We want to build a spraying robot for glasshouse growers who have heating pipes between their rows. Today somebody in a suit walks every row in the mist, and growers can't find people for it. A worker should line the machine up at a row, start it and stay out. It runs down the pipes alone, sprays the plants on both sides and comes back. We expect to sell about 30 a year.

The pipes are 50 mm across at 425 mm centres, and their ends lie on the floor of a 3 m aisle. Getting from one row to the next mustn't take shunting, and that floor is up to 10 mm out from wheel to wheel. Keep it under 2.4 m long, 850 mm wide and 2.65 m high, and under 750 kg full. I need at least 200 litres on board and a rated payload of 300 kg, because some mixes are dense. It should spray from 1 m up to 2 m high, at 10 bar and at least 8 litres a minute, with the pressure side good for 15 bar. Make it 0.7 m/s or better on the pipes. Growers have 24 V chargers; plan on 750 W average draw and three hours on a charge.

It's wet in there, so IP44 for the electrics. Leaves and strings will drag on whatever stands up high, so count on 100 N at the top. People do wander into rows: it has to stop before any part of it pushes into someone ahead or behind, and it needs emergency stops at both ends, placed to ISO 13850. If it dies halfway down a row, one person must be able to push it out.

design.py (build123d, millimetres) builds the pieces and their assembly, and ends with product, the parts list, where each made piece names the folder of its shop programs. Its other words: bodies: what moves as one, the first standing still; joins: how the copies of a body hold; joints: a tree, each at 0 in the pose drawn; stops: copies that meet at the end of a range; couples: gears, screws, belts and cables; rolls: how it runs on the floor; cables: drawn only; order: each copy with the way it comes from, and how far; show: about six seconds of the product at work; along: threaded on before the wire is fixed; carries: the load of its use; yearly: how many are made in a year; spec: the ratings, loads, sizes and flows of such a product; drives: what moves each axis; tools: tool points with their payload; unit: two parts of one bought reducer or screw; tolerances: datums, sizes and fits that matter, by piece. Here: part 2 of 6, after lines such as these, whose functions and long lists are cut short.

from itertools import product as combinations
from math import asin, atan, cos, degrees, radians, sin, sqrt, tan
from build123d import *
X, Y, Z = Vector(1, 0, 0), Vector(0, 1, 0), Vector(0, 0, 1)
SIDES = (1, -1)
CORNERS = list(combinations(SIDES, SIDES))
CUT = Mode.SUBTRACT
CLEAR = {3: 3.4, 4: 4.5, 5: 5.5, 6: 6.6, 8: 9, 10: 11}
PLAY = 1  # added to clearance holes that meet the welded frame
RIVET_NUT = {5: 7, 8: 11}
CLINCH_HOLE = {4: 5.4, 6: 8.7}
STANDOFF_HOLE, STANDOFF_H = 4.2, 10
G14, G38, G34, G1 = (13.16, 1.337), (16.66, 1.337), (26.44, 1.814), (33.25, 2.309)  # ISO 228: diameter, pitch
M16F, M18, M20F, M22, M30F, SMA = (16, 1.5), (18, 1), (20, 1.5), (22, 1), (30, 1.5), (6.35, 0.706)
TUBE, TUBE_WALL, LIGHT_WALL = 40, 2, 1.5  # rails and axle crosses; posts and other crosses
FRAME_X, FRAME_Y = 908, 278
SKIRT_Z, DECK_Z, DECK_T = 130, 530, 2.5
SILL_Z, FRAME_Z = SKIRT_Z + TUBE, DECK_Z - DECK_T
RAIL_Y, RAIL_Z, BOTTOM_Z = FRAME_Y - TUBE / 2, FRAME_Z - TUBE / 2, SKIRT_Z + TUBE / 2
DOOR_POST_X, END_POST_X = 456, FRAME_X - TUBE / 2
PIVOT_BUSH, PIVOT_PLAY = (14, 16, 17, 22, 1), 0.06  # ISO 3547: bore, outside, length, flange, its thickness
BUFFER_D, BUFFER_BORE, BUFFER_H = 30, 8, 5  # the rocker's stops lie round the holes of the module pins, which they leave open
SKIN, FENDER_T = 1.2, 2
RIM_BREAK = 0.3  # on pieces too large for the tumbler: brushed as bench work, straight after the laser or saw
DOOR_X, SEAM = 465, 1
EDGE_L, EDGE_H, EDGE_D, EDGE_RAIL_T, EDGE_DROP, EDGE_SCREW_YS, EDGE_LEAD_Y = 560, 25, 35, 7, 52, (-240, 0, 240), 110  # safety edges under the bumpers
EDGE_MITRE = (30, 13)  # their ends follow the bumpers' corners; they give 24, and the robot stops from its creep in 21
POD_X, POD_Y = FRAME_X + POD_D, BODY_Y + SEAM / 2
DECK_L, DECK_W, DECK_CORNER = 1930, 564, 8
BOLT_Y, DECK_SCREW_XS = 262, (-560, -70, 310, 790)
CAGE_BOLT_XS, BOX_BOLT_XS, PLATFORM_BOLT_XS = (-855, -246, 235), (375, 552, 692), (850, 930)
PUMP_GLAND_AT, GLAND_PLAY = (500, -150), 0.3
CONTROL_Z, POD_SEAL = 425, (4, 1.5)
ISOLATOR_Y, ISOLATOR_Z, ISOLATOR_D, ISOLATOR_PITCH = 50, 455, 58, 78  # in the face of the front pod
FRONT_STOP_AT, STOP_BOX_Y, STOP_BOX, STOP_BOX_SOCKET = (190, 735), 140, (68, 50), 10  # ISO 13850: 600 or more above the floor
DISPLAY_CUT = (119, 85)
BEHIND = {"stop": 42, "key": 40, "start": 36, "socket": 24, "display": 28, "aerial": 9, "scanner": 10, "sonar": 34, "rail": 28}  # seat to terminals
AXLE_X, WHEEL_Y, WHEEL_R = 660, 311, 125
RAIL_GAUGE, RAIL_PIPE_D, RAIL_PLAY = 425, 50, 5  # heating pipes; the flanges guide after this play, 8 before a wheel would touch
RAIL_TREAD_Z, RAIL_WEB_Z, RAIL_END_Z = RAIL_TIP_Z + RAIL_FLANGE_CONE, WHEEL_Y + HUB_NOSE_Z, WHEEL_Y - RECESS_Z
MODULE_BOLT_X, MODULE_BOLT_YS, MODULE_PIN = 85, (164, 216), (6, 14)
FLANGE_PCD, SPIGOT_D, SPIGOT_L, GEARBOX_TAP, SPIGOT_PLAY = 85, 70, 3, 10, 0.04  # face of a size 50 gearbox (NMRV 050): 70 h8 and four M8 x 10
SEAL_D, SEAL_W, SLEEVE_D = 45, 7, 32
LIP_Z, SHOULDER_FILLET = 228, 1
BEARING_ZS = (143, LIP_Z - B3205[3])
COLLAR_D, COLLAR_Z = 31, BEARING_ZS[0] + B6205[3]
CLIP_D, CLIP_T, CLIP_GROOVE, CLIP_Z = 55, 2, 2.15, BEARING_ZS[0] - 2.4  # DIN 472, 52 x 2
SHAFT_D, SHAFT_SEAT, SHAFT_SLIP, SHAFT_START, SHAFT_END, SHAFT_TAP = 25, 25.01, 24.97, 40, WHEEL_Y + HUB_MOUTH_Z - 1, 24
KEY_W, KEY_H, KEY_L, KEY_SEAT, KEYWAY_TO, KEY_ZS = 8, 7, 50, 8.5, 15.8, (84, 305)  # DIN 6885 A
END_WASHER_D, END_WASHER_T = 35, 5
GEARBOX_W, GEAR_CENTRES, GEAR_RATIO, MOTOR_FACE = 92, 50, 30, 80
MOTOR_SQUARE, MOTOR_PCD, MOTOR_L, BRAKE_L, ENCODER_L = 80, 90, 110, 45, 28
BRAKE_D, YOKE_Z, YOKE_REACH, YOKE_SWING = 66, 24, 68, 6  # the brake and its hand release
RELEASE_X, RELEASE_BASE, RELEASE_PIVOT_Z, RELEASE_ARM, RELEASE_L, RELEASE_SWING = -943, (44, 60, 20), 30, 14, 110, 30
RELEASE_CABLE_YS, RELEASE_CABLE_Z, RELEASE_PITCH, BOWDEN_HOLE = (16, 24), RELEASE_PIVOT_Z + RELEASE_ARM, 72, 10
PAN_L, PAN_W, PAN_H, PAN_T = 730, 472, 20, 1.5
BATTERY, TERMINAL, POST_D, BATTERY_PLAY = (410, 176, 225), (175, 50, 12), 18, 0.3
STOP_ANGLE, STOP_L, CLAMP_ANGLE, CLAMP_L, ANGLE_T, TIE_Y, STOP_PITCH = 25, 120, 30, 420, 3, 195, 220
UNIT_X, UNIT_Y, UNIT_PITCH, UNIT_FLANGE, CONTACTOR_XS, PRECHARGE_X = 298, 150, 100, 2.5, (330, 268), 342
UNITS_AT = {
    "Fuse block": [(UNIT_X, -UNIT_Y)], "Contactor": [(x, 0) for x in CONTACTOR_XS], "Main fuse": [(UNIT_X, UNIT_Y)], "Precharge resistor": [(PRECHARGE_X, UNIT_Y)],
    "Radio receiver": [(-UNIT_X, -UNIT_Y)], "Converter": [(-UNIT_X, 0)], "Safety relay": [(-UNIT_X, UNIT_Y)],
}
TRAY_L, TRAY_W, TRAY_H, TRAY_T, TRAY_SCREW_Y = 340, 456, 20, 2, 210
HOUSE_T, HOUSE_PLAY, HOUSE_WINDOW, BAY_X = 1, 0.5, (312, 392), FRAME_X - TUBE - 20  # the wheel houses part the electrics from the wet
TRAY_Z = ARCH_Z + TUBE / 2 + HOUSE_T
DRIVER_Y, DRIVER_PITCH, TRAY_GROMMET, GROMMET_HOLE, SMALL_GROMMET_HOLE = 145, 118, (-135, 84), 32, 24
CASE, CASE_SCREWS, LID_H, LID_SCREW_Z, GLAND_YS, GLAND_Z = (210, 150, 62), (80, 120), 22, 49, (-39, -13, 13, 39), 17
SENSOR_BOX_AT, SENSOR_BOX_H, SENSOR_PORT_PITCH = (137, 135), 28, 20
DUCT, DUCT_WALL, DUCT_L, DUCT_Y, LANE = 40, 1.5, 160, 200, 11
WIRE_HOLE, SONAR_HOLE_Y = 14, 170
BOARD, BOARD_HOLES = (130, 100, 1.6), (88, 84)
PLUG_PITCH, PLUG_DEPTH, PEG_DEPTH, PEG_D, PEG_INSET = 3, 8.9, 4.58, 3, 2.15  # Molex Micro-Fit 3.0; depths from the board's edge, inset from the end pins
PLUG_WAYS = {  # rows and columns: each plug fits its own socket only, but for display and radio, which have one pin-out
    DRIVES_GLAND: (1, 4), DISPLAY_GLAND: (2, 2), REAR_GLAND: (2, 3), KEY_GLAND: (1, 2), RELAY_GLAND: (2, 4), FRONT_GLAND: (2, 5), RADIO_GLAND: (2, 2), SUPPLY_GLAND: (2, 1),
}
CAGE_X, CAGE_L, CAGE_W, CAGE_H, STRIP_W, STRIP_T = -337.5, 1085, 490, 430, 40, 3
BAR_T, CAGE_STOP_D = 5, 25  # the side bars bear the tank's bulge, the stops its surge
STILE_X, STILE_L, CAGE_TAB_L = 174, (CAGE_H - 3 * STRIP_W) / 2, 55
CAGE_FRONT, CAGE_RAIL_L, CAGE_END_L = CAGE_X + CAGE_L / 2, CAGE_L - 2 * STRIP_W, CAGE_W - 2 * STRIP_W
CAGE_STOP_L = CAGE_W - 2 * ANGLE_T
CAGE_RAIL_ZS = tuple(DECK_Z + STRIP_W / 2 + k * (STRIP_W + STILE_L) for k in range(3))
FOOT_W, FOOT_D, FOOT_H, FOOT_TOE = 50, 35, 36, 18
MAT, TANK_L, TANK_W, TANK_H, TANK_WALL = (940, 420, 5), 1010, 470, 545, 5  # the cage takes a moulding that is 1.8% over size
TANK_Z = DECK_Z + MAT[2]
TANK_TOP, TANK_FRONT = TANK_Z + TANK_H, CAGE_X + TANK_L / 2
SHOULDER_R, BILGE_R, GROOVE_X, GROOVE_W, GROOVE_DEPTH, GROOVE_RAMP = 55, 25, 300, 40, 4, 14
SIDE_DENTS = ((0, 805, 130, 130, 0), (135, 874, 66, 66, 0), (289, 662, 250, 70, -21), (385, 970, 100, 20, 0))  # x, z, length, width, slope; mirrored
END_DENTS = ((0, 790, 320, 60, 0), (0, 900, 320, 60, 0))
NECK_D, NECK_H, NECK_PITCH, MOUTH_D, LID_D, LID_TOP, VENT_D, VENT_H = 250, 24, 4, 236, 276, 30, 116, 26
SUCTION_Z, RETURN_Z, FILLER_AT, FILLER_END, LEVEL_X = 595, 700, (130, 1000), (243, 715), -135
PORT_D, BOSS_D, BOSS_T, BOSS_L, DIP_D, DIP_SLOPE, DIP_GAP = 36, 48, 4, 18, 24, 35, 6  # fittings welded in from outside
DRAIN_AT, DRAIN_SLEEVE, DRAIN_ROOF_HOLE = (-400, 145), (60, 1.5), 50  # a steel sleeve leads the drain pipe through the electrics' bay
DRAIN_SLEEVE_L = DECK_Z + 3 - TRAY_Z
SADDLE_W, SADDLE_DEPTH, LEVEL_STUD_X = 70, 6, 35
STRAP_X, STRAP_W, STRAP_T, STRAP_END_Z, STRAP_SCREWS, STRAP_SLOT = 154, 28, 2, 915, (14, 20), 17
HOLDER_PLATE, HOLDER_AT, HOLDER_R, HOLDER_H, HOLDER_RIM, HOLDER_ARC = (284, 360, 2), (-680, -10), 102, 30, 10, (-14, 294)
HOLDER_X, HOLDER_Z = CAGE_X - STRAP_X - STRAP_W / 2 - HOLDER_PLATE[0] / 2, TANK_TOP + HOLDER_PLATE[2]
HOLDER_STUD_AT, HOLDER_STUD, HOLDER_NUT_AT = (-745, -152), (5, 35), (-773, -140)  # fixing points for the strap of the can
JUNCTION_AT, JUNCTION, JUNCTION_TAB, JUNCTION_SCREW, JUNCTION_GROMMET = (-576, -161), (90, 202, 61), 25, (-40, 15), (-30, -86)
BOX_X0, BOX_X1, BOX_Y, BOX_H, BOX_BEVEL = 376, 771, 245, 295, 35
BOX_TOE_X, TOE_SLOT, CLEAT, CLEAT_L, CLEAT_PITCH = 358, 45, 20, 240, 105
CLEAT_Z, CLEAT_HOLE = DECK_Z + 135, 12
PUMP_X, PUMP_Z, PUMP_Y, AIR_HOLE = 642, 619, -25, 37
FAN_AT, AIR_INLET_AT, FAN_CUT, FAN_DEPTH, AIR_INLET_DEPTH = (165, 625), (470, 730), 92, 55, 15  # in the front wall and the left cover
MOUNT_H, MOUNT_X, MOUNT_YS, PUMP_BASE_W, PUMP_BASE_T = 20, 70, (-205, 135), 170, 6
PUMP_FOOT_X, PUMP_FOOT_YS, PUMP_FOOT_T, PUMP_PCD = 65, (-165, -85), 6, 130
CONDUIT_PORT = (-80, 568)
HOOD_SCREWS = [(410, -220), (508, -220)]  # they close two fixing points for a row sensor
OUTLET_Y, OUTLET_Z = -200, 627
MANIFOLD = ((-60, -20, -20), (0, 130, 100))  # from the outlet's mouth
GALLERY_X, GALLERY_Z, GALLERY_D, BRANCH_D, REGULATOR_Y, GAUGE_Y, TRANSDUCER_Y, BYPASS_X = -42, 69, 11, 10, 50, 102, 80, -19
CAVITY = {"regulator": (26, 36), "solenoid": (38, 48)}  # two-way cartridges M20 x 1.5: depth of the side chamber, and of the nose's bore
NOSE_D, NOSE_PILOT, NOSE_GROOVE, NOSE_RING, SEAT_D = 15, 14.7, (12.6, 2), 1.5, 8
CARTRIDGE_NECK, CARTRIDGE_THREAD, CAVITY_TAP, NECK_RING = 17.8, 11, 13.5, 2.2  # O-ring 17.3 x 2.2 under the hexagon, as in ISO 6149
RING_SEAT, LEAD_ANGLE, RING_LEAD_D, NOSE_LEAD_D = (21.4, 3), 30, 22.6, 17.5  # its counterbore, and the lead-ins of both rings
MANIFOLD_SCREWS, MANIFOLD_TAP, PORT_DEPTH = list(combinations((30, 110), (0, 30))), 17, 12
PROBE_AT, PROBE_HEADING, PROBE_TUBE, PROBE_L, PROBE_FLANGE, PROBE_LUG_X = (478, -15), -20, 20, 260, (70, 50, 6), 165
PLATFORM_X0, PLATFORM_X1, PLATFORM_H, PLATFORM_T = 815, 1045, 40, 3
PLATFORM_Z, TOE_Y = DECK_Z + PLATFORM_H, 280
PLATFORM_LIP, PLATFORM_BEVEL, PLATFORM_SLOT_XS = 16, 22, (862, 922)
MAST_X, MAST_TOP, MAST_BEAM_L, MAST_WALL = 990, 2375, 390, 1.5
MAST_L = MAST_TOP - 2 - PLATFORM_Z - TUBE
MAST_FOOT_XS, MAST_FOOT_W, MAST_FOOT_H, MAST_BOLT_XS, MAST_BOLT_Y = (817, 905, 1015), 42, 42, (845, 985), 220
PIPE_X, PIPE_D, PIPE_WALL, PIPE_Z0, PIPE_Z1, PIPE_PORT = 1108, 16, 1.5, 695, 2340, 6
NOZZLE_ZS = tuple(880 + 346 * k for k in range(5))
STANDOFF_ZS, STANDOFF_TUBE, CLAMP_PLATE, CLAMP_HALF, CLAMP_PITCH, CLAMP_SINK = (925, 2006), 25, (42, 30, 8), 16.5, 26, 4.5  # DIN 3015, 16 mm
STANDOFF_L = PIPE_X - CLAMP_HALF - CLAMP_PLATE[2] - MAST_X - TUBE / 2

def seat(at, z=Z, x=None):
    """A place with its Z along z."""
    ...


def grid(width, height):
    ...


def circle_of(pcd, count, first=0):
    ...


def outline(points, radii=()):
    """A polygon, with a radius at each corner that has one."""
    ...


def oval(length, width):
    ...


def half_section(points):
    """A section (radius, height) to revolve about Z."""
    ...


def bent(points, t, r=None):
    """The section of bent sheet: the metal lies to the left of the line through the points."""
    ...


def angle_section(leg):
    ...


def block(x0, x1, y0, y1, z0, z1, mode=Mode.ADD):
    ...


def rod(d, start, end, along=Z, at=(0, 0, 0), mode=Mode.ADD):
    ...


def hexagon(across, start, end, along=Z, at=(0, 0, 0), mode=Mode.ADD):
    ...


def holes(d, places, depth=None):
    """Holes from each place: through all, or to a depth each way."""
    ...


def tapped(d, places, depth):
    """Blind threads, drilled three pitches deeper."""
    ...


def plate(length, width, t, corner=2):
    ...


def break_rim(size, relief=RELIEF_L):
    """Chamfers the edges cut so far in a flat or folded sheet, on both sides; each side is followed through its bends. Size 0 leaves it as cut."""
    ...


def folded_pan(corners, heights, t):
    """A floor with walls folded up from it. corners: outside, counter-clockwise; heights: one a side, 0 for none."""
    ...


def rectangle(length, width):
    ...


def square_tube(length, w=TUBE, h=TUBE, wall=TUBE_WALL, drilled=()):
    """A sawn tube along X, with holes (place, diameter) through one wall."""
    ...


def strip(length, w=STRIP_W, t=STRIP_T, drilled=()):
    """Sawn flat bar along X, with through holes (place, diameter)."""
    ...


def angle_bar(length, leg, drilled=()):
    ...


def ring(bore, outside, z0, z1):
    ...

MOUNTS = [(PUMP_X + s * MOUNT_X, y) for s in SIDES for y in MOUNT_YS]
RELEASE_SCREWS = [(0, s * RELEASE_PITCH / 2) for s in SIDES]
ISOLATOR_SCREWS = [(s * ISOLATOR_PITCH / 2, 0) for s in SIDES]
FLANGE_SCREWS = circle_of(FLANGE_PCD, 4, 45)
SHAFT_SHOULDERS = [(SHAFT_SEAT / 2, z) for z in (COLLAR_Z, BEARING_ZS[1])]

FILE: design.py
def shaft_section():
    slip, fit, collar = SHAFT_SLIP / 2, SHAFT_SEAT / 2, COLLAR_D / 2
    return [
        (0, SHAFT_START), (slip - 1, SHAFT_START), (slip, SHAFT_START + 1), (slip, BEARING_ZS[0] - 2), (fit, BEARING_ZS[0] - 1), (fit, COLLAR_Z), (collar, COLLAR_Z),
        (collar, BEARING_ZS[1]), (fit, BEARING_ZS[1]), (fit, LIP_Z - 1), (slip, LIP_Z), (slip, SHAFT_END - 1), (slip - 1, SHAFT_END), (0, SHAFT_END),
    ]


def make_wheel_shaft():
    section = shaft_section()
    radii = [SHOULDER_FILLET * (p in SHAFT_SHOULDERS) for p in section]
    with BuildPart() as shaft:
        revolve(Plane.XZ * outline(section, radii), Axis.Z)
        with BuildSketch(Plane.YZ.offset(KEY_SEAT)):
            with Locations(*[(0, z) for z in KEY_ZS]):
                SlotOverall(KEY_L, KEY_W, rotation=90)
        extrude(amount=KEY_H, mode=CUT)
        tapped(10, [(0, 0, SHAFT_END)], SHAFT_TAP)
    return shaft.part


def ring_section(bore, outside, length, edge=0.5):
    a, b = bore / 2, outside / 2
    return [(a, 0), (b, 0), (b, length - edge), (b - edge, length), (a + edge, length), (a, length - edge)]


def chamfered_ring(bore, outside, length):
    with BuildPart() as part:
        revolve(half_section(ring_section(bore, outside, length)), Axis.Z)
    return part.part


SLEEVE_BORE, SLEEVE_L = SHAFT_D + 0.03, RAIL_WEB_Z - LIP_Z


def make_seal_sleeve():
    return chamfered_ring(SLEEVE_BORE, SLEEVE_D, SLEEVE_L)


def make_end_washer():
    return chamfered_ring(CLEAR[10], END_WASHER_D, END_WASHER_T)


# ---------------------------------------------------------------- batteries and electrics

UNIT_SCREWS = [(x, y + s * UNIT_PITCH / 2) for places in UNITS_AT.values() for x, y in places for s in SIDES]
BAY_LEADS, RELEASE_LEAD = [(BAY_X, y) for y in (-SONAR_HOLE_Y, EDGE_LEAD_Y, SONAR_HOLE_Y, RAIL_GAUGE / 2)], (BAY_X, 0)
CLAMP_LINE = CLAMP_ANGLE / 2 + 2
CLAMP_HOLES = [(seat((s * TIE_Y, CLAMP_LINE, ANGLE_T)), CLEAR[6] + 0.4) for s in SIDES]
WHEEL_DRIVERS, PUMP_DRIVER = [(0, s * DRIVER_Y) for s in SIDES], (0, 0)
GLAND_SEATS = [seat((s * CASE[0] / 2, y, GLAND_Z), X * s) for s in SIDES for y in GLAND_YS]
LID_SEATS = [seat((s * CASE[0] / 2, 0, LID_SCREW_Z), X * s) for s in SIDES]
LID_GAP, GASKET_W, GASKET_T, GASKET_GAP = 0.25, 10, 3, 2
LID_Z = CASE[2] + GASKET_GAP + SKIN


def driver_screws(drivers):
    return [(x + s * DRIVER_PITCH / 2, y) for x, y in drivers for s in SIDES]


SENSOR_BOX_SCREWS = [(SENSOR_BOX_AT[0], SENSOR_BOX_AT[1] + s * UNIT_PITCH / 2) for s in SIDES]
FRONT_TRAY_NUTS = driver_screws([*WHEEL_DRIVERS, PUMP_DRIVER]) + SENSOR_BOX_SCREWS
REAR_TRAY_NUTS = driver_screws(WHEEL_DRIVERS) + grid(*CASE_SCREWS) + SENSOR_BOX_SCREWS


def make_floor_pan():
    with BuildPart() as pan:
        folded_pan(rectangle(PAN_L, PAN_W), [PAN_H] * 4, PAN_T)
        holes(CLINCH_HOLE[4], UNIT_SCREWS)
        holes(CLINCH_HOLE[6], [(0, s * TIE_Y) for s in SIDES])
    return pan.part


def wheel_house(glands, rim):
    """A bulkhead behind the motors and a roof over the axle, with a window that the tray covers."""
    half, end, roof = FRAME_Y - HOUSE_PLAY, FRAME_X - HOUSE_PLAY, TRAY_Z - HOUSE_T
    extrude(Plane.XZ * bent([(end, TRAY_Z), (PAN_L / 2, TRAY_Z), (PAN_L / 2, SILL_Z)], HOUSE_T), half, both=True)
    with Locations(*[(x, s * RAIL_Y, roof) for x in (DOOR_POST_X, END_POST_X) for s in SIDES]):
        Box(TUBE + 2 * HOUSE_PLAY, TUBE + 2 * HOUSE_PLAY, 4 * HOUSE_T, mode=CUT)
    extrude(Pos(AXLE_X, 0, roof) * outline(rectangle(*HOUSE_WINDOW), [10] * 4), HOUSE_T, dir=Z, mode=CUT)
    break_rim(rim)
    holes(CLEAR[5] + 2 * PLAY, [(AXLE_X + x, y) for x, y in grid(2 * MODULE_BOLT_X, 2 * TRAY_SCREW_Y)])
    holes(WIRE_HOLE, glands)


def make_front_wheel_house(rim=RIM_BREAK):
    with BuildPart() as house:
        wheel_house(BAY_LEADS, rim)
    return house.part


def make_rear_wheel_house(rim=RIM_BREAK):
    with BuildPart() as house:
        wheel_house(BAY_LEADS + [RELEASE_LEAD], rim)
        holes(DRAIN_ROOF_HOLE, [-Vector(DRAIN_AT)])
    return house.part


def make_drain_sleeve():  # welded all round on the roof; whatever weeps at the tank's drain runs down it to the floor
    return ring(DRAIN_SLEEVE[0] - 2 * DRAIN_SLEEVE[1], DRAIN_SLEEVE[0], 0, DRAIN_SLEEVE_L)


def make_battery_stop():
    return angle_bar(STOP_L, STOP_ANGLE)


def make_battery_clamp():
    return angle_bar(CLAMP_L, CLAMP_ANGLE, CLAMP_HOLES)


def tray(nuts):
    with BuildPart() as pan:
        folded_pan(rectangle(TRAY_L, TRAY_W), [TRAY_H] * 4, TRAY_T)
        holes(CLEAR[5] + PLAY, grid(2 * MODULE_BOLT_X, 2 * TRAY_SCREW_Y))
        holes(CLINCH_HOLE[4], nuts)
        holes(GROMMET_HOLE, [(TRAY_GROMMET[0], s * TRAY_GROMMET[1]) for s in SIDES])
    return pan.part


def make_front_tray():
    return tray(FRONT_TRAY_NUTS)


def make_rear_tray():
    return tray(REAR_TRAY_NUTS)


def make_control_case():  # its corners are welded shut before it is coated
    with BuildPart() as case:
        folded_pan(rectangle(*CASE[:2]), [CASE[2]] * 4, SKIN)
        holes(CLEAR[4], grid(*CASE_SCREWS))
        holes(STANDOFF_HOLE, grid(*BOARD_HOLES))
        holes(16 + GLAND_PLAY, GLAND_SEATS, 2 * SKIN)
        holes(CLINCH_HOLE[4], LID_SEATS, 2 * SKIN)
    return case.part


def make_control_lid():
    length, width = (size + 2 * (SKIN + LID_GAP) for size in CASE[:2])
    with BuildPart() as lid:
        folded_pan(rectangle(length, width), [LID_H + 2 * SKIN] * 4, SKIN)
        holes(CLEAR[4] + 0.5, [seat((s * length / 2, 0, LID_Z - LID_SCREW_Z), X) for s in SIDES], 2 * SKIN)
    return lid.part


def make_controller_board():
    with BuildPart() as board:
        plate(*BOARD, corner=3)
        holes(3.2, grid(*BOARD_HOLES))
        for gland, (s, y) in enumerate(combinations(SIDES, GLAND_YS)):  # the sockets' pegs: two from four columns on
            columns = PLUG_WAYS[gland][1]
            reach = (columns - 1) * PLUG_PITCH / 2 - PEG_INSET
            holes(PEG_D, [(s * (BOARD[0] / 2 - PEG_DEPTH), y + side * reach) for side in (SIDES if columns > 3 else [0])])
    return board.part


# ---------------------------------------------------------------- cage and tank

STRAP_HOLES = [(seat((s * STRAP_X + x, y, BAR_T / 2)), 4) for s in SIDES for x, y in grid(*STRAP_SCREWS)]
STOP_BOX_HOLES = [(seat((STOP_BOX_Y + s * UNIT_PITCH / 2, CAGE_STOP_D / 2, 0), Y), RIVET_NUT[5]) for s in SIDES]
TANK_PORTS = {
    "outlet": seat((TANK_L / 2, 0, SUCTION_Z - TANK_Z), X),
    "filler": seat((TANK_L / 2, FILLER_AT[0], FILLER_AT[1] - TANK_Z), X),
    "drain": seat((DRAIN_AT[0] - CAGE_X, DRAIN_AT[1], 0), -Z),
    "level": seat((LEVEL_X - CAGE_X, 0, TANK_H)),
    "return": seat((TANK_L / 2, 0, RETURN_Z - TANK_Z), X),
}
TRANSMITTER_SCREWS = [(0, 15 + s * UNIT_PITCH / 2) for s in SIDES]
JUNCTION_BASE_W = JUNCTION[0] - 2 * (SKIN + LID_GAP)


def make_cage_post():
    with BuildPart() as post:
        extrude(angle_section(STRIP_W), CAGE_H / 2, both=True)
        chamfer(post.edges().filter_by(Plane.YZ), RIM_BREAK)
    return post.part


def make_cage_rail():
    return strip(CAGE_RAIL_L, t=BAR_T)


def make_cage_top_rail():
    return strip(CAGE_RAIL_L, t=BAR_T, drilled=STRAP_HOLES)


def make_cage_end_rail():
    return strip(CAGE_END_L)


def make_cage_stile():
    return strip(STILE_L, t=BAR_T)


def make_cage_stop():
    return square_tube(CAGE_STOP_L, w=CAGE_STOP_D)


def make_rear_cage_stop():  # it carries the stop box
    return square_tube(CAGE_STOP_L, w=CAGE_STOP_D, drilled=STOP_BOX_HOLES)


def make_cage_tab():
    return strip(CAGE_TAB_L)


def make_cage_foot():
    """Y outward from the cage."""
    with BuildPart() as foot:
        extrude(Plane.XZ * bent([(-FOOT_W / 2, FOOT_H), (-FOOT_W / 2, 0), (FOOT_W / 2, 0), (FOOT_W / 2, FOOT_H)], STRIP_T), FOOT_D, dir=Y)
        extrude(Plane.YZ * outline([(FOOT_D, FOOT_TOE), (FOOT_D, FOOT_H), (10, FOOT_H)]), FOOT_W, both=True, mode=CUT)
        holes(CLEAR[8] + PLAY, [(0, BOLT_Y - CAGE_W / 2)])
    return foot.part


def make_tank_mat():  # it closes round the drain's sleeve, and seals the deck there
    with BuildPart() as mat:
        plate(*MAT, corner=30)
        holes(DRAIN_SLEEVE[0], [(DRAIN_AT[0] - CAGE_X, DRAIN_AT[1])])
    return mat.part


def tank_body(inset=0):
    """The tank's skin, or with an inset the room inside it."""
    length, width, top = TANK_L - 2 * inset, TANK_W - 2 * inset, TANK_H - inset
    lean = inset * GROOVE_DEPTH / GROOVE_RAMP / 2

    def girth(x, sunk):
        half, radius = width / 2 - sunk, SHOULDER_R - inset - sunk
        return Plane.YZ.offset(x) * outline([(-half, -TANK_WALL), (half, -TANK_WALL), (half, top - sunk), (-half, top - sunk)], (0, 0, radius, radius))

    with BuildPart() as groove:
        edge, floor = GROOVE_W / 2 + lean + GROOVE_RAMP * (1 + 1 / GROOVE_DEPTH), GROOVE_W / 2 + lean
        block(-edge, edge, -width, width, 0, 2 * top)
        loft([girth(-edge, -1), girth(-floor, GROOVE_DEPTH), girth(floor, GROOVE_DEPTH), girth(edge, -1)], ruled=True, mode=CUT)
    with BuildPart() as body:
        block(-length / 2, length / 2, -width / 2, width / 2, inset, top)
        fillet(body.edges().filter_by_position(Axis.Z, top / 4, top), SHOULDER_R - inset)
        fillet(body.edges().group_by(Axis.Z)[0], BILGE_R - inset)
        with Locations(*[(s * GROOVE_X, 0) for s in SIDES]):
            add(groove.part, mode=CUT)
        for out, reach, dents in ((Y, width / 2, SIDE_DENTS), (X, length / 2, END_DENTS)):
            for (off, z, long, wide, slope), (face, hand) in combinations(dents, CORNERS):
                if off or hand > 0:
                    place = seat(out * (face * reach), out * face) * Pos(hand * off, z - TANK_Z) * Rot(0, 0, hand * slope)
                    levels = ((1, GROOVE_RAMP / GROOVE_DEPTH), (1 - GROOVE_DEPTH, GROOVE_RAMP * (1 / GROOVE_DEPTH - 1)))
                    loft([place * Pos(0, 0, rise) * oval(long + 2 * (grow + lean), wide + 2 * (grow + lean)) for rise, grow in levels], ruled=True, mode=CUT)
        for s in SIDES:  # a saddle in the middle of each shoulder
            shoulder = Plane(origin=(0, s * (TANK_W / 2 - SHOULDER_R), TANK_H - SHOULDER_R), x_dir=X * s, z_dir=(0, -s, 1))
            floor, half, ramp = SHOULDER_R - inset - SADDLE_DEPTH, SADDLE_W / 2 + lean, 2 * SADDLE_DEPTH * GROOVE_RAMP / GROOVE_DEPTH
            saddle = outline([(-half, floor), (half, floor), (half + ramp, floor + 2 * SADDLE_DEPTH), (-half - ramp, floor + 2 * SADDLE_DEPTH)])
            extrude(shoulder * saddle, SHOULDER_R, both=True, mode=CUT)
    return body.part


def make_tank():
    skin, room = tank_body(), tank_body(TANK_WALL)
    with BuildPart() as tank:
        add(skin)
        add(room, mode=CUT)
        holes(MOUTH_D, [(0, 0, TANK_H)], 2 * TANK_WALL)
        holes(PORT_D, TANK_PORTS.values(), 2 * TANK_WALL)
    return tank.part


def make_tank_strap(rim=RIM_BREAK):
    side, leg = CAGE_W / 2 + STRAP_T, STRAP_END_Z - TANK_TOP
    with BuildPart() as strap:
        extrude(Plane.YZ * bent([(side, leg), (side, STRAP_T), (-side, STRAP_T), (-side, leg)], STRAP_T, SHOULDER_R), STRAP_W / 2, both=True)
        with BuildSketch(Plane.XZ):  # slots let it be drawn down on the tank
            with Locations(*[(x, CAGE_RAIL_ZS[2] - TANK_TOP + z) for x, z in grid(*STRAP_SCREWS)]):
                SlotOverall(STRAP_SLOT, CLEAR[4], rotation=90)
        extrude(amount=side + 1, both=True, mode=CUT)
        break_rim(rim, relief=0)
    return strap.part


def make_holder_plate(rim=RIM_BREAK):
    with BuildPart() as base:
        plate(*HOLDER_PLATE)
        break_rim(rim)
        holes(12, [(JUNCTION_AT[0] - HOLDER_X + x, JUNCTION_AT[1] + y) for x, y in TRANSMITTER_SCREWS[:1]])  # room for a clinch nut
        for d, (x, y) in ((HOLDER_STUD[0], HOLDER_STUD_AT), (CLINCH_HOLE[6], HOLDER_NUT_AT)):
            holes(d, [(x - HOLDER_X, y)])
    return base.part


def holder_arc(width, z0, z1):
    with BuildPart() as arc:
        revolve(half_section([(HOLDER_R, z0), (HOLDER_R + width, z0), (HOLDER_R + width, z1), (HOLDER_R, z1)]), Axis.Z, HOLDER_ARC[1] - HOLDER_ARC[0])
    return arc.part


def make_holder_band():
    """A fence for the chemical can, open toward the junction box."""
    return holder_arc(STRAP_T, 0, HOLDER_H)


def make_holder_rim():
    return holder_arc(HOLDER_RIM, 0, STRAP_T)


def junction_screw_seats(width, height):
    return [seat((s * width / 2, JUNCTION_SCREW[0], height), X * s) for s in SIDES]


def make_junction_base():
    with BuildPart() as base:
        folded_pan(rectangle(JUNCTION_BASE_W, JUNCTION[1] - 4 * SKIN), (0, JUNCTION_TAB) * 2, SKIN)
        holes(CLINCH_HOLE[4], junction_screw_seats(JUNCTION_BASE_W, JUNCTION_SCREW[1]) + [Pos(p) for p in TRANSMITTER_SCREWS], 2 * SKIN)
        holes(WIRE_HOLE, [JUNCTION_GROMMET])
    return base.part


def make_junction_cover(rim=RIM_BREAK):
    with BuildPart() as cover:
        folded_pan(rectangle(*JUNCTION[:2]), [JUNCTION[2]] * 4, SKIN)
        break_rim(rim)
        holes(CLEAR[4] + 0.5, junction_screw_seats(JUNCTION[0], JUNCTION[2] - JUNCTION_SCREW[1]), 2 * SKIN)
    return cover.part


# ---------------------------------------------------------------- pump box; X from its rear wall, Z from the deck

BOX_L = BOX_X1 - BOX_X0
BOX_LINE = [(BOX_L, 0), (BOX_L, BOX_H - BOX_BEVEL), (BOX_L - BOX_BEVEL, BOX_H), (0, BOX_H), (0, 0)]
CLEAT_HOLES = [(seat((k * CLEAT_PITCH, CLEAT_HOLE, 0), -Z), RIVET_NUT[5]) for k in (-1, 0, 1)]
COVER_SCREWS = [(x, CLEAT_Z - DECK_Z + k * CLEAT_PITCH) for x in (SKIN + CLEAT_HOLE, BOX_L - SKIN - CLEAT_HOLE) for k in (-1, 0, 1)]
HOOD_PORTS = [((0, SUCTION_Z), GROMMET_HOLE), ((0, RETURN_Z), SMALL_GROMMET_HOLE), (CONDUIT_PORT, SMALL_GROMMET_HOLE)]
PUMP_FEET = [(s * PUMP_FOOT_X, y) for s in SIDES for y in PUMP_FOOT_YS]
MANIFOLD_PORTS = {
    "inlet": (seat((GALLERY_X, MANIFOLD[1][1], GALLERY_Z), Y), G38),
    "outlet": (seat((0, 0, 0), X), G38),
    "bypass": (seat((BYPASS_X, REGULATOR_Y, MANIFOLD[1][2])), G38),
    "regulator": (seat((0, REGULATOR_Y, GALLERY_Z), X), M20F),
    "solenoid": (seat((GALLERY_X, 0, MANIFOLD[1][2])), M20F),
    "gauge": (seat((0, GAUGE_Y, GALLERY_Z), X), G14),
    "transducer": (seat((GALLERY_X, TRANSDUCER_Y, MANIFOLD[1][2])), G14),
}
FITTING_HOLES = {"outlet": 28, "regulator": 40, "gauge": 23}  # the fittings seal on the manifold, clear of the hood
PORT_CORE = {G14: 11.8, G38: 15.25, M20F: 18.5}
GALLERY_DEPTH = MANIFOLD[1][2] - GALLERY_Z
PORT_PASSAGE = {
    "inlet": (GALLERY_D, MANIFOLD[1][1]), "outlet": (GALLERY_D, 5 - GALLERY_X), "bypass": (BRANCH_D, GALLERY_DEPTH), "solenoid": (BRANCH_D, MANIFOLD[1][2]),
    "regulator": (BRANCH_D, -GALLERY_X), "gauge": (5, -GALLERY_X), "transducer": (5, GALLERY_DEPTH),
}


def make_hood(rim=RIM_BREAK):
    with BuildPart() as hood:
        extrude(Plane.XZ * bent(BOX_LINE, SKIN), BOX_Y - SKIN, both=True)
        break_rim(rim)
        for (y, z), d in HOOD_PORTS:
            holes(d, [seat((0, y, z - DECK_Z), X)], 2 * SKIN)
        holes(CLINCH_HOLE[4], [(x - BOX_X0, y, BOX_H) for x, y in HOOD_SCREWS], 2 * SKIN)
        front = Pos(BOX_L - SKIN, OUTLET_Y, OUTLET_Z - DECK_Z)
        for name, d in FITTING_HOLES.items():
            holes(d, [front * MANIFOLD_PORTS[name][0]], 2 * SKIN)
        holes(CLEAR[6], [front * seat((0, y, z), X) for y, z in MANIFOLD_SCREWS], 2 * SKIN)
        holes(22.5, [seat((BOX_L, FRONT_STOP_AT[0], FRONT_STOP_AT[1] - DECK_Z), X)], 2 * SKIN)
        with Locations((BOX_L, FAN_AT[0], FAN_AT[1] - DECK_Z)):
            Box(4 * SKIN, FAN_CUT, FAN_CUT, mode=CUT)
    return hood.part


def make_hood_cleat():
    return angle_bar(CLEAT_L, CLEAT, CLEAT_HOLES)

def box_cover(side, rim):
    """Y outward on the left, from the hood's edge."""
    toe, root = TOE_Y - BOX_Y + SKIN, 2 * SKIN
    with BuildPart() as cover:
        wall = [(x, max(z, root)) for x, z in BOX_LINE]
        extrude(Plane.XZ * outline(wall, (0, root, root, root)), SKIN, dir=Y)
        extrude(Plane.YZ * bent([(0, 2 * root), (0, 0), (toe, 0)], SKIN), BOX_L, dir=X)
        block(BOX_TOE_X - BOX_X0, 0, root, toe, 0, SKIN)
        break_rim(rim)
        with BuildSketch():
            with Locations(*[(x - BOX_X0 + TOE_SLOT / 2 - CLEAR[8], BOLT_Y - BOX_Y + SKIN) for x in BOX_BOLT_XS]):
                SlotOverall(TOE_SLOT, CLEAR[8])
        extrude(amount=SKIN, mode=CUT)
        holes(CLEAR[5] + 0.5, [seat((x, 0, z), Y) for x, z in COVER_SCREWS], root)
        holes(AIR_HOLE, [seat((PUMP_X - BOX_X0, 0, PUMP_Z - DECK_Z), Y)], root)
        if side < 0:
            mirror(about=Plane.XZ, mode=Mode.REPLACE)
        else:
            with Locations((AIR_INLET_AT[0] - BOX_X0, 0, AIR_INLET_AT[1] - DECK_Z)):
                Box(FAN_CUT, 4 * SKIN, FAN_CUT, mode=CUT)
    return cover.part


def make_left_box_cover(rim=RIM_BREAK):
    return box_cover(1, rim)


def make_right_box_cover(rim=RIM_BREAK):
    return box_cover(-1, rim)


def make_pump_base():
    with BuildPart() as base:
        block(-PUMP_BASE_W / 2, PUMP_BASE_W / 2, MOUNT_YS[0] - 15, MOUNT_YS[1] + 15, 0, PUMP_BASE_T)
        fillet(base.edges().filter_by(Axis.Z), 10)
        holes(CLEAR[6], [(x - PUMP_X, y) for x, y in MOUNTS])
        holes(6, PUMP_FEET)
        holes(90, [(0, y) for y in (sum(PUMP_FOOT_YS) / 2, 30)])
    return base.part


def lead_in(mouth, bore):
    return (mouth - bore) / 2 / tan(radians(LEAD_ANGLE))


def cavity_section(chamber, nose):
    """The seat of the neck's ring, the thread, the side chamber, and the reamed bore of a cartridge's nose; each ring has a lead-in."""
    seal, thread, core, bore, pilot = RING_SEAT[0] / 2, M20F[0] / 2, PORT_CORE[M20F] / 2, NOSE_D / 2, NOSE_PILOT / 2
    return [
        (0, 0), (RING_LEAD_D / 2, 0), (seal, -lead_in(RING_LEAD_D, RING_SEAT[0])), (seal, -RING_SEAT[1]), (thread, -RING_SEAT[1]), (thread, -CAVITY_TAP), (core, -CAVITY_TAP),
        (core, -chamber), (NOSE_LEAD_D / 2, -chamber), (bore, -chamber - lead_in(NOSE_LEAD_D, NOSE_D)), (bore, -nose), (pilot, -nose), (pilot, -nose - 1), (0, -nose - 1),
    ]


def make_manifold():
    """The gallery feeds the regulator from under its seat, and the solenoid valve from the side. The regulator spills sideways
    to the bypass, and the solenoid valve's nose leads to the outlet"""
    (x0, y0, z0), (x1, y1, z1) = MANIFOLD
    with BuildPart() as manifold:
        block(x0, x1, y0, y1, z0, z1)
        for name, (place, thread) in MANIFOLD_PORTS.items():
            holes(thread[0], [place], PORT_DEPTH)
            holes(PORT_CORE[thread], [place], PORT_DEPTH + 3)
            holes(PORT_PASSAGE[name][0], [place], PORT_PASSAGE[name][1])
        for name, depths in CAVITY.items():
            place = MANIFOLD_PORTS[name][0]
            revolve(place * half_section(cavity_section(*depths)), Axis(place), mode=CUT)
        tapped(6, [seat((0, y, z), X) for y, z in MANIFOLD_SCREWS], MANIFOLD_TAP)
    return manifold.part


def make_probe_arm():
    """A bolt-on arm for a row sensor; it lies on the hood when it is not in use."""
    return square_tube(PROBE_L, PROBE_TUBE, PROBE_TUBE, MAST_WALL)


def make_probe_flange():
    with BuildPart() as flange:
        plate(*PROBE_FLANGE, corner=10)
        holes(CLEAR[8], [(s * (PROBE_FLANGE[0] / 2 - 12), 0) for s in SIDES])
        holes(10, [(0, 0)])
    return flange.part


def make_probe_lug():
    with BuildPart() as lug:
        extrude(outline([(-8, 0), (8, 0), (8, 18), (-8, 18)], (0, 0, 7, 7)), STRIP_T / 2, both=True)
        holes(7, [(0, 10)])
    return lug.part


# ---------------------------------------------------------------- mast

PLATFORM_X, PLATFORM_L = (PLATFORM_X0 + PLATFORM_X1) / 2, PLATFORM_X1 - PLATFORM_X0
BEAM_HOLES = [(seat((0, 0, TUBE / 2)), 10)]  # drains the post
CLAMP_PLATE_HOLES = [(seat((s * CLAMP_PITCH / 2, 0, CLAMP_PLATE[2] / 2)), 6) for s in SIDES]


def make_platform(rim=RIM_BREAK):
    """Built on its top face."""
    t, wall = PLATFORM_T, PLATFORM_H - 2 * PLATFORM_T
    with BuildPart() as toe:
        line = [(TOE_Y, PLATFORM_H), (BOX_Y - t, PLATFORM_H), (BOX_Y - t, wall - t)]
        extrude(Plane.YZ.offset(2 * t - PLATFORM_L / 2) * bent(line, t), POD_X - PLATFORM_X0 - 2 * t, dir=X)
        with BuildSketch():
            with Locations(*[(x - PLATFORM_X, BOLT_Y) for x in PLATFORM_SLOT_XS]):
                SlotOverall(TOE_SLOT, CLEAR[8] + PLAY)
        extrude(amount=PLATFORM_H, mode=CUT)
        break_rim(rim)
    with BuildPart() as platform:
        folded_pan(rectangle(PLATFORM_L, 2 * BOX_Y), (wall, PLATFORM_LIP, wall, wall), t)
        nose = PLATFORM_L / 2 - t
        extrude(Plane.XZ * outline([(nose, PLATFORM_LIP), (nose, wall), (nose - PLATFORM_BEVEL, wall)]), BOX_Y, both=True, mode=CUT)
        break_rim(rim, relief=3.2 * t)
        add(toe.part)
        mirror(toe.part, Plane.XZ)
        if rim:  # the four corners of its top
            bends = platform.edges().filter_by(GeomType.CIRCLE).filter_by_position(Axis.Z, 0, 2 * t).group_by(SortBy.RADIUS)[-1]
            chamfer([edge for edge in bends if abs(edge.normal().X) > 0.99], rim)
        holes(CLEAR[10], [(x - PLATFORM_X, s * MAST_BOLT_Y) for x in MAST_BOLT_XS for s in SIDES])
    return platform.part


def make_mast_beam():
    return square_tube(MAST_BEAM_L, drilled=BEAM_HOLES)


def make_mast_post():
    return square_tube(MAST_L, wall=MAST_WALL)


def mast_foot(side):
    """X from the post, Y outward on the left from the beam's end."""
    heel, knee, toe = (x - MAST_X for x in MAST_FOOT_XS)
    with BuildPart() as foot:
        extrude(Plane.YZ.offset(heel) * bent([(0, MAST_FOOT_H), (0, 0), (MAST_FOOT_W, 0)], STRIP_T), toe - heel, dir=X)
        extrude(Plane.XZ * outline([(heel, FOOT_TOE), (knee, MAST_FOOT_H), (heel, MAST_FOOT_H)]), STRIP_T, dir=Y, mode=CUT)  # the low end stays 18 high for the die
        holes(CLEAR[10] + PLAY, [(x - MAST_X, MAST_BOLT_Y - MAST_BEAM_L / 2) for x in MAST_BOLT_XS])
        if side < 0:
            mirror(about=Plane.XZ, mode=Mode.REPLACE)
    return foot.part


def make_left_mast_foot():
    return mast_foot(1)


def make_right_mast_foot():
    return mast_foot(-1)


def make_pipe_arm():
    return square_tube(STANDOFF_L, STANDOFF_TUBE, STANDOFF_TUBE, MAST_WALL)


def make_clamp_plate():
    return strip(*CLAMP_PLATE, CLAMP_PLATE_HOLES)


def make_nozzle_pipe():
    with BuildPart() as pipe:
        rod(PIPE_D, 0, PIPE_Z1 - PIPE_Z0)
        Hole(PIPE_D / 2 - PIPE_WALL)
        holes(PIPE_PORT, [seat((0, 0, z - PIPE_Z0), X) for z in NOZZLE_ZS], PIPE_D)
    return pipe.part


# ---------------------------------------------------------------- standard parts


def make_cap_screw(d, length):  # ISO 4762
    head = {4: 7, 5: 8.5, 6: 10, 8: 13, 10: 16}[d] / 2
    with BuildPart() as screw:
        revolve(half_section([(0, -length), (d / 2 - 0.6, -length), (d / 2, 0.6 - length), (d / 2, 0), (head, 0), (head, 0.9 * d), (head - 0.1 * d, d), (0, d)]), Axis.Z)
        hexagon(round(0.8 * d), 0.45 * d, d, mode=CUT)
    return screw.part


def make_button_screw(d, length):  # ISO 7380
    head, high = {3: 5.7, 4: 7.6, 5: 9.5, 6: 10.5}[d] / 2, 0.55 * d
    with BuildPart() as screw:
        revolve(half_section([(0, -length), (d / 2, -length), (d / 2, 0), (head, 0), (head, 0.2 * high), (0.8 * head, 0.65 * high), (0.4 * head, high), (0, high)]), Axis.Z)
        hexagon(0.6 * d, 0.4 * high, high, mode=CUT)
    return screw.part


def make_hex_bolt(d, length):  # ISO 4017
    across, high = {8: (13, 5.3), 10: (16, 6.4)}[d]
    with BuildPart() as bolt:
        hexagon(across, 0, high)
        rod(d, -length, 0)
    return bolt.part


def make_nut(d, across, high, collar=0):
    with BuildPart() as nut:
        hexagon(across, 0, high)
        if collar:
            rod(0.94 * across, high, high + collar)
        Hole(d / 2)
    return nut.part


def make_wing_nut(d):  # DIN 315
    with BuildPart() as nut:
        Cone(d, 0.8 * d, 1.3 * d, align=(Align.CENTER, Align.CENTER, Align.MIN))
        for s in SIDES:
            wing = [(s * 0.7 * d, 0.5 * d), (s * 2.5 * d, 1.7 * d), (s * 2.5 * d, 2.6 * d), (s * 1.3 * d, 2.6 * d), (s * 0.7 * d, 1.3 * d)]
            extrude(Plane.XZ * outline(wing, (0, 0, d / 2)), 1, both=True)
        Hole(d / 2)
    return nut.part


def make_rivet_nut(d):  # thin head, set flush
    return ring(d, RIVET_NUT[d], -d - 6, 0)


def make_clinch_nut(d):
    body, high = {4: (7.9, 2), 6: (11, 4)}[d]
    with BuildPart() as nut:
        rod(body, 0, high)
        rod(CLINCH_HOLE[d], -0.9, 0)
        Hole(d / 2)
    return nut.part


def make_pin(d, z0, z1):
    with BuildPart() as pin:
        rod(d, z0, z1)
        chamfer(pin.edges().filter_by(GeomType.CIRCLE), 0.6)
    return pin.part


def make_key():
    with BuildPart() as key:
        with BuildSketch(Plane.YZ.offset(KEY_SEAT)):
            SlotOverall(KEY_L, KEY_W, rotation=90)
        extrude(amount=KEY_H)
    return key.part


def make_circlip():
    with BuildPart() as clip:
        rod(CLIP_D, 0, CLIP_T)
        Hole(CLIP_D / 2 - 4.7)
        block(0, CLIP_D, -6, 6, 0, CLIP_T, CUT)
    return clip.part


def make_inner_ring(bearing):  # its corners clear the shaft's fillets
    bore, outside, _, width = bearing
    with BuildPart() as race:
        rod(outside, 0, width)
        Hole(bore / 2)
        chamfer(race.edges().filter_by(GeomType.CIRCLE).group_by(SortBy.RADIUS)[0], SHOULDER_FILLET + 0.1)
    return race.part


def make_pivot_bush():
    bore, outside, length, flange, t = PIVOT_BUSH
    return make_fitting([(outside, t - length, 0), (flange, 0, t)], bore)


def make_buffer():
    return ring(BUFFER_BORE, BUFFER_D, 0, BUFFER_H)


def make_shaft_seal():
    lip, case = SLEEVE_D / 2, SEAL_D / 2
    with BuildPart() as seal:
        revolve(half_section([(lip, 1), (lip + 2, 1), (lip + 2, SEAL_W - 2), (case - 1.5, SEAL_W - 2), (case - 1.5, 0), (case, 0), (case, SEAL_W), (lip + 1, SEAL_W), (lip, 2)]), Axis.Z)
    return seal.part


def make_grommet(hole, bore, panel, leads=()):
    """With leads (diameter, place along Y), a split grommet that closes round each."""
    a, b, c = bore / 2, hole / 2, hole / 2 + 2
    with BuildPart() as grommet:
        revolve(half_section([(a, 2), (c - 1, 2), (c, 0), (b, 0), (b, -panel), (c - 0.5, -panel), (b, -panel - 2), (a, -panel - 2)]), Axis.Z)
        for d, y in leads:
            holes(d + 0.4, [(0, y)])
    return grommet.part


def make_gland(d):  # M12 or M16 x 1.5
    cap, high, bore = {12: (8.4, 22, 6.5), 16: (10.6, 25, 10)}[d]
    with BuildPart() as gland:
        rod(d, -8, 7)
        hexagon(d + 3, 0, 3.5)
        revolve(half_section([(0, 5.5), (cap, 5.5), (cap, high - 6), (cap - 3, high), (0, high)]), Axis.Z)
        Hole(bore / 2)
    return gland.part


def make_case_socket():  # it goes in from inside with its short lead; the field cable's keyed M12 plug is drawn on it
    return make_fitting([(M16F[0], 0, 10), (14, 10, 28)], 8.4, (19, -4, 0))


# ---------------------------------------------------------------- bought drive units

INPUT_AT = Vector(0, 0, GEAR_CENTRES)
MOTOR_SCREWS = circle_of(MOTOR_PCD, 4, 45)
STUB_D, STUB_L = 14, 30
MOTOR_PLUG, ENCODER_GLAND, PUMP_MOTOR_PLUG = (0, 48, MOTOR_L - 23), (0, 42, ENCODER_L / 2), (-70, 0, 100)


def keyed_stub(start, end, along=Z, at=(0, 0, 0), play=0, mode=Mode.ADD):
    """A 14 mm motor shaft with its 5 mm key, or the bore that takes it."""
    rod(STUB_D + play, start, end, along, at, mode)
    key = outline([(0, -2.5 - play / 2), (9 + play, -2.5 - play / 2), (9 + play, 2.5 + play / 2), (0, 2.5 + play / 2)])
    extrude(seat(Vector(at) + along * start, along) * key, end - start, dir=along, mode=mode)


def make_gearbox():
    """The output lies along Y, the input along X above it; both faces have a spigot and four M8."""
    half = GEARBOX_W / 2
    with BuildPart() as case:
        block(-60, 60, 7 - half, half - 7, -60, 84)
        fillet(case.edges().filter_by(Axis.Y), 14)
        rod(100, -half, half, Y)
        rod(SPIGOT_D, -half - SPIGOT_L, half + SPIGOT_L, Y)
        rod(56, -MOTOR_FACE, 64, X, INPUT_AT)
        block(-MOTOR_FACE, 14 - MOTOR_FACE, -MOTOR_SQUARE / 2, MOTOR_SQUARE / 2, GEAR_CENTRES - MOTOR_SQUARE / 2, GEAR_CENTRES + MOTOR_SQUARE / 2)
        rod(86, -16, 16, Y, mode=CUT)
        rod(40.2, -2 * half, 2 * half, Y, mode=CUT)
        rod(24.2, -MOTOR_FACE, 56, X, INPUT_AT, CUT)
        rod(32.2, 9.9 - MOTOR_FACE, 20.1 - MOTOR_FACE, X, INPUT_AT, CUT)
        rod(70, -MOTOR_FACE, 4 - MOTOR_FACE, X, INPUT_AT, CUT)
        holes(8, [seat((x, s * half, z), Y) for x, z in FLANGE_SCREWS for s in SIDES], GEARBOX_TAP)
        holes(6, [seat((-MOTOR_FACE, y, GEAR_CENTRES + z), X) for y, z in MOTOR_SCREWS], 15)
    return case.part


def make_gearbox_output():
    half = GEARBOX_W / 2
    with BuildPart() as wheel:
        rod(40, -half, half)
        rod(80, -11, 11)
        rod(48, -15.9, 15.9)
        Hole(SHAFT_D / 2)
        block(0, KEYWAY_TO, -KEY_W / 2, KEY_W / 2, -half, half, CUT)
    return wheel.part


def make_gearbox_input():
    """Z from the motor's face toward the motor."""
    with BuildPart() as pinion:
        rod(24, -42, -5)
        rod(32, -20, -10)
        rod(19, -122, -42)
        rod(24, -135, -122)
        keyed_stub(-STUB_L - 2, 0, play=0.04, mode=CUT)
    return pinion.part


def make_wheel_motor():
    with BuildPart() as motor:
        plate(MOTOR_SQUARE, MOTOR_SQUARE, 8, corner=6)
        rod(69.96, -3, 0)
        rod(78, 8, MOTOR_L)
        block(-22, 22, 30, MOTOR_PLUG[1], MOTOR_PLUG[2] - 17, MOTOR_PLUG[2] + 17)
        rod(43, 16, MOTOR_L - 12, mode=CUT)
        Hole(7.6)
        holes(CLEAR[6], MOTOR_SCREWS, 8)
    return motor.part


def make_wheel_motor_rotor():
    with BuildPart() as rotor:
        rod(15, -3, MOTOR_L + BRAKE_L + 10)
        rod(42, 20, MOTOR_L - 16)
        rod(56, MOTOR_L + 10, MOTOR_L + 15)
        keyed_stub(-STUB_L, -3)
    return rotor.part


def make_motor_brake():
    with BuildPart() as brake:
        rod(BRAKE_D, 0, BRAKE_L)
        for z in (0, BRAKE_L - 4):  # the release works either way: its cable's sheath bears on the lug toward the robot's rear
            block(30, YOKE_REACH + 6, -7, 7, z, z + 4)
        holes(5.5, [(YOKE_REACH, 0)])
        holes(6.1, [seat((0, s * BRAKE_D / 2, YOKE_Z), Y) for s in SIDES], 6)
        rod(58, 9.7, 15.3, mode=CUT)
        Hole(7.6)
    return brake.part


def make_brake_yoke():
    """The hand release: it swings about Y, and draws the armature off the disc."""
    inside = BRAKE_D / 2 + 2
    with BuildPart() as yoke:
        rod(2 * inside + 6, -5, 5)
        Hole(inside)
        block(-50, -5, -50, 50, -5, 5, CUT)
        block(inside + 1, YOKE_REACH + 6, -6, 6, -2, 2)
        for s in SIDES:
            rod(6, s * (BRAKE_D / 2 - 5.9), s * (inside + 1), Y)
    return yoke.part


def make_release_base():
    """It houses the latch and the switch; the cables' sheaths bear on the wall toward X."""
    length, width, height = RELEASE_BASE
    with BuildPart() as base:
        plate(24, RELEASE_PITCH + 16, 4, corner=6)
        plate(length, width, height, corner=1)
        block(length / 2 - 6, length / 2, -width / 2, width / 2, height, RELEASE_CABLE_Z + 7)
        for s in SIDES:
            block(-9, 9, s * 4.2, s * 9, height, RELEASE_PIVOT_Z)
            rod(18, s * 4.2, s * 9, Y, (0, 0, RELEASE_PIVOT_Z))
        holes(8.05, [seat((0, 0, RELEASE_PIVOT_Z), Y)])
        holes(6, [seat((0, s * y, RELEASE_CABLE_Z), X) for s in SIDES for y in RELEASE_CABLE_YS])
        holes(CLEAR[6], RELEASE_SCREWS)
    return base.part


def make_release_lever():
    with BuildPart() as lever:
        rod(18, -4, 4, Y)
        rod(8, -9, 9, Y)
        block(-5, 5, -4, 4, 0, RELEASE_L - 50)
        rod(6, -RELEASE_CABLE_YS[1] - 4, RELEASE_CABLE_YS[1] + 4, Y, (0, 0, RELEASE_ARM))
        rod(20, RELEASE_L - 60, RELEASE_L)
        fillet(lever.edges().sort_by(Axis.Z)[-1], 6)
    return lever.part


def make_motor_encoder():
    with BuildPart() as encoder:
        rod(66, 0, ENCODER_L)
        fillet(encoder.edges().sort_by(Axis.Z)[-1], 4)
        rod(12, -ENCODER_GLAND[1], 0, Y, ENCODER_GLAND)
        rod(15.2, 0, 12, mode=CUT)
    return encoder.part


# ---------------------------------------------------------------- bought electrics


def make_battery():
    with BuildPart() as battery:
        plate(*BATTERY, corner=8)
        for s in SIDES:
            rod(POST_D, BATTERY[2], BATTERY[2] + TERMINAL[2], at=(s * TERMINAL[0], TERMINAL[1], 0))
    return battery.part


def make_pad(size):
    with BuildPart() as pad:
        plate(*size)
    return pad.part


def make_terminal_boot():  # the cable leaves along X
    with BuildPart() as boot:
        rod(24, 0, TERMINAL[2] + 4)
        fillet(boot.edges().sort_by(Axis.Z)[-1], 3)
        rod(POST_D - 0.4, 0, TERMINAL[2], mode=CUT)
        block(0, 12, -6.5, 6.5, 0, TERMINAL[2] + 1, CUT)
    return boot.part


def make_lid_gasket():
    with BuildPart() as gasket:
        plate(*CASE[:2], GASKET_T)
        Box(CASE[0] - 2 * GASKET_W, CASE[1] - 2 * GASKET_W, 2 * GASKET_T, mode=CUT)
    return gasket.part


def make_pod_seal():
    width, t = POD_SEAL
    with BuildPart() as seal:
        block(FRAME_X + SEAM, POD_X + SEAM, -DECK_W / 2, DECK_W / 2, -t, 0)
        block(FRAME_X, POD_X + SEAM - width, width - DECK_W / 2, DECK_W / 2 - width, -t, 0, CUT)
        fillet(seal.edges().filter_by(Axis.Z).group_by(Axis.X)[-1], DECK_CORNER - SEAM)
    return seal.part


def make_edge_rail():  # X along it, Z outward
    with BuildPart() as rail:
        plate(EDGE_L, EDGE_H, EDGE_RAIL_T)
        for s in SIDES:
            block(-EDGE_L / 2, EDGE_L / 2, s * 5, s * 10.5, 1.5, EDGE_RAIL_T - 1.5, CUT)
        holes(5, [(x, 0) for x in EDGE_SCREW_YS])
    return rail.part


def make_safety_edge():
    with BuildPart() as edge:
        for inset, mode in ((0, Mode.ADD), (2, CUT)):
            half, foot, crown = EDGE_H / 2 - inset, EDGE_RAIL_T + inset, EDGE_D - inset
            extrude(Plane.YZ * outline([(-half, foot), (half, foot), (half, crown), (-half, crown)], (0, 0, half - 2, half - 2)), EDGE_L / 2, both=True, mode=mode)
        for s in SIDES:
            corner = [(s * EDGE_L / 2, EDGE_D - EDGE_MITRE[1]), (s * EDGE_L / 2, EDGE_D), (s * (EDGE_L / 2 - EDGE_MITRE[0]), EDGE_D)]
            extrude(Plane.XZ * outline(corner), EDGE_H, both=True, mode=CUT)
    return edge.part


def make_cable_duct():  # drawn shut, with the opening through which its screw is driven
    top = [(seat((0, 0, DUCT / 2)), CLEAR[5]), (seat((0, 0, -DUCT / 2), -Z), 11)]
    return square_tube(DUCT_L, DUCT, DUCT, DUCT_WALL, top)


def flanged_unit(width, height, pitch=UNIT_PITCH, screw=4):
    """The case of a unit that lies along X with a screw at each end"""
    plate(pitch + 16, width, UNIT_FLANGE, corner=4)
    plate(pitch - 16, width, height, corner=3)
    holes(CLEAR[screw], [(s * pitch / 2, 0) for s in SIDES])


DRIVER_POWER, DRIVER_SIGNALS, DRIVER_STOP = (-42, 0, 44), (42, 0, 42), [(s * 12, 0, 48) for s in SIDES]  # the stop lead comes in and goes on
CONTACTOR_STUDS, CONTACTOR_COIL, CONTACTOR_TAPS = [(s * 16, 0, 76) for s in SIDES], (-36, 18, 20), (36, 18, 20)
FUSE_STUDS, BUS_STUDS = [(s * 30, 0, 42) for s in SIDES], [(25 * k, 32, 42) for k in (1, -1, 0)]  # switched, negative, live
FUSED_WAYS = [(10.5 * (k - 3.5), -36, 32) for k in range(8)]
RADIO, CONVERTER, SAFETY_RELAY, PRECHARGE, TRANSMITTER, STRIP_H = (80, 32), (74, 30), (68, 85), (30, 16), (50, 30), 9  # width, height
ISOLATOR_STUDS, RELAY_ROWS, STUD_BOOT_H = [(x, y, -42) for x, y in circle_of(36, 3, 90)], (-22, 22, 0), 20  # one in, two out


def studs(tops, base):
    for x, y, top in tops:
        rod(12, base, top, at=(x, y, 0))


def make_driver():
    with BuildPart() as driver:
        flanged_unit(96, 34, DRIVER_PITCH)
        for k in range(7):
            block(-30, 30, 13 * k - 41, 13 * k - 37, 34, 48)
        for x, _, top in (DRIVER_POWER, DRIVER_SIGNALS):
            block(x - 6, x + 6, -40, 40, 34, top)
        block(-20, 20, -6, 6, 34, DRIVER_STOP[0][2])
    return driver.part


def make_contactor():
    with BuildPart() as contactor:
        flanged_unit(56, 20)
        rod(56, 20, 62)
        studs(CONTACTOR_STUDS, 62)
    return contactor.part


def make_main_fuse():
    with BuildPart() as holder:
        flanged_unit(40, 24)
        block(-20, 20, -10, 10, 24, 32)
        studs(FUSE_STUDS, 24)
    return holder.part


def make_isolator():
    """Its flange and handle stand outside the panel, its studs inside"""
    with BuildPart() as switch:
        plate(ISOLATOR_PITCH + 16, ISOLATOR_D + 10, UNIT_FLANGE, corner=6)
        rod(ISOLATOR_D, -24, 0)
        rod(38, 0, 14)
        block(-5, 5, -24, 24, 14, 30)
        holes(CLEAR[4], ISOLATOR_SCREWS)
        for x, y, tip in ISOLATOR_STUDS:
            rod(12, tip, -24, at=(x, y, 0))
    return switch.part


def make_stud_boot():
    with BuildPart() as boot:
        rod(18, 0, STUD_BOOT_H)
        fillet(boot.edges().sort_by(Axis.Z)[-1], 2)
        Hole(5.6)
    return boot.part


def make_fuse_block():
    with BuildPart() as fuses:
        flanged_unit(90, 24)
        for x, y, top in FUSED_WAYS:
            block(x - 2.5, x + 2.5, -10, 10, 24, 38)
            block(x - 4, x + 4, y - 6, y + 6, 24, top)
        studs(BUS_STUDS, 24)
    return fuses.part


def make_cased_unit(width, height, rows=(0,)):
    with BuildPart() as unit:
        flanged_unit(width, height)
        for y in rows:
            block(-32, 32, y - 6, y + 6, height, height + STRIP_H)
    return unit.part


SENSOR_PORTS = [((k - 1.5) * SENSOR_PORT_PITCH, s * SENSOR_PORT_PITCH / 2, SENSOR_BOX_H) for s in SIDES for k in range(4)]


def make_sensor_box():
    with BuildPart() as box:
        flanged_unit(44, SENSOR_BOX_H - 10)
        studs(SENSOR_PORTS, SENSOR_BOX_H - 10)
    return box.part


def make_stop_button(barrel=BEHIND["stop"]):
    with BuildPart() as button:
        revolve(half_section([(0, -barrel), (11, -barrel), (11, 0), (15, 0), (15, 6), (9, 8), (9, 16), (20, 18), (20, 25), (12, 30), (0, 31)]), Axis.Z)
    return button.part


def make_stop_box():
    with BuildPart() as box:
        flanged_unit(*STOP_BOX, screw=5)
        rod(15, 0, STOP_BOX[0] / 2 + 14, -Y, (0, 0, STOP_BOX[1] / 2))
        holes(22, [(0, 0, STOP_BOX[1])], STOP_BOX_SOCKET)
    return box.part


def make_air_grille(depth):
    """A louvred filter that snaps into a square cut-out; the deep one holds the fan"""
    half = FAN_CUT / 2
    with BuildPart() as grille:
        plate(FAN_CUT + 13, FAN_CUT + 13, 6, corner=4)
        block(0.3 - half, half - 0.3, 0.3 - half, half - 0.3, -depth, 0)
        rod(FAN_CUT - 8, -depth, 2, mode=CUT)
        for s in SIDES:
            extrude(Plane.XZ * outline([(s * (half - 1), -SKIN), (s * (half + 0.6), -SKIN), (s * (half - 1), -9)]), 10, both=True)
        with BuildSketch():
            with GridLocations(1, 10, 1, 8):
                SlotOverall(FAN_CUT - 10, 6)
        extrude(amount=6, mode=CUT)
    return grille.part


def make_panel_unit(head, high, barrel, length, grip=0):
    """A round unit that a nut holds from behind; grip is the height of a key."""
    with BuildPart() as unit:
        rod(head, 0, high)
        chamfer(unit.edges().sort_by(Axis.Z)[-1], 1)
        rod(barrel, -length, 0)
        if grip:
            block(-1, 1, -10, 10, high, high + grip)
    return unit.part


def make_display():
    with BuildPart() as display:
        plate(DISPLAY_CUT[0] + 10, DISPLAY_CUT[1] + 10, 5, corner=4)
        block(0.3 - DISPLAY_CUT[0] / 2, DISPLAY_CUT[0] / 2 - 0.3, 0.3 - DISPLAY_CUT[1] / 2, DISPLAY_CUT[1] / 2 - 0.3, -BEHIND["display"], 0)
        block(-48, 48, -28, 28, 4.5, 5, CUT)
        for s in SIDES:  # its own spring latches
            latch = outline([(s * (DISPLAY_CUT[0] / 2 - 1), -SKIN), (s * (DISPLAY_CUT[0] / 2 + 0.6), -SKIN), (s * (DISPLAY_CUT[0] / 2 - 1), -9)])
            extrude(Plane.XZ * latch, 10, both=True)
    return display.part
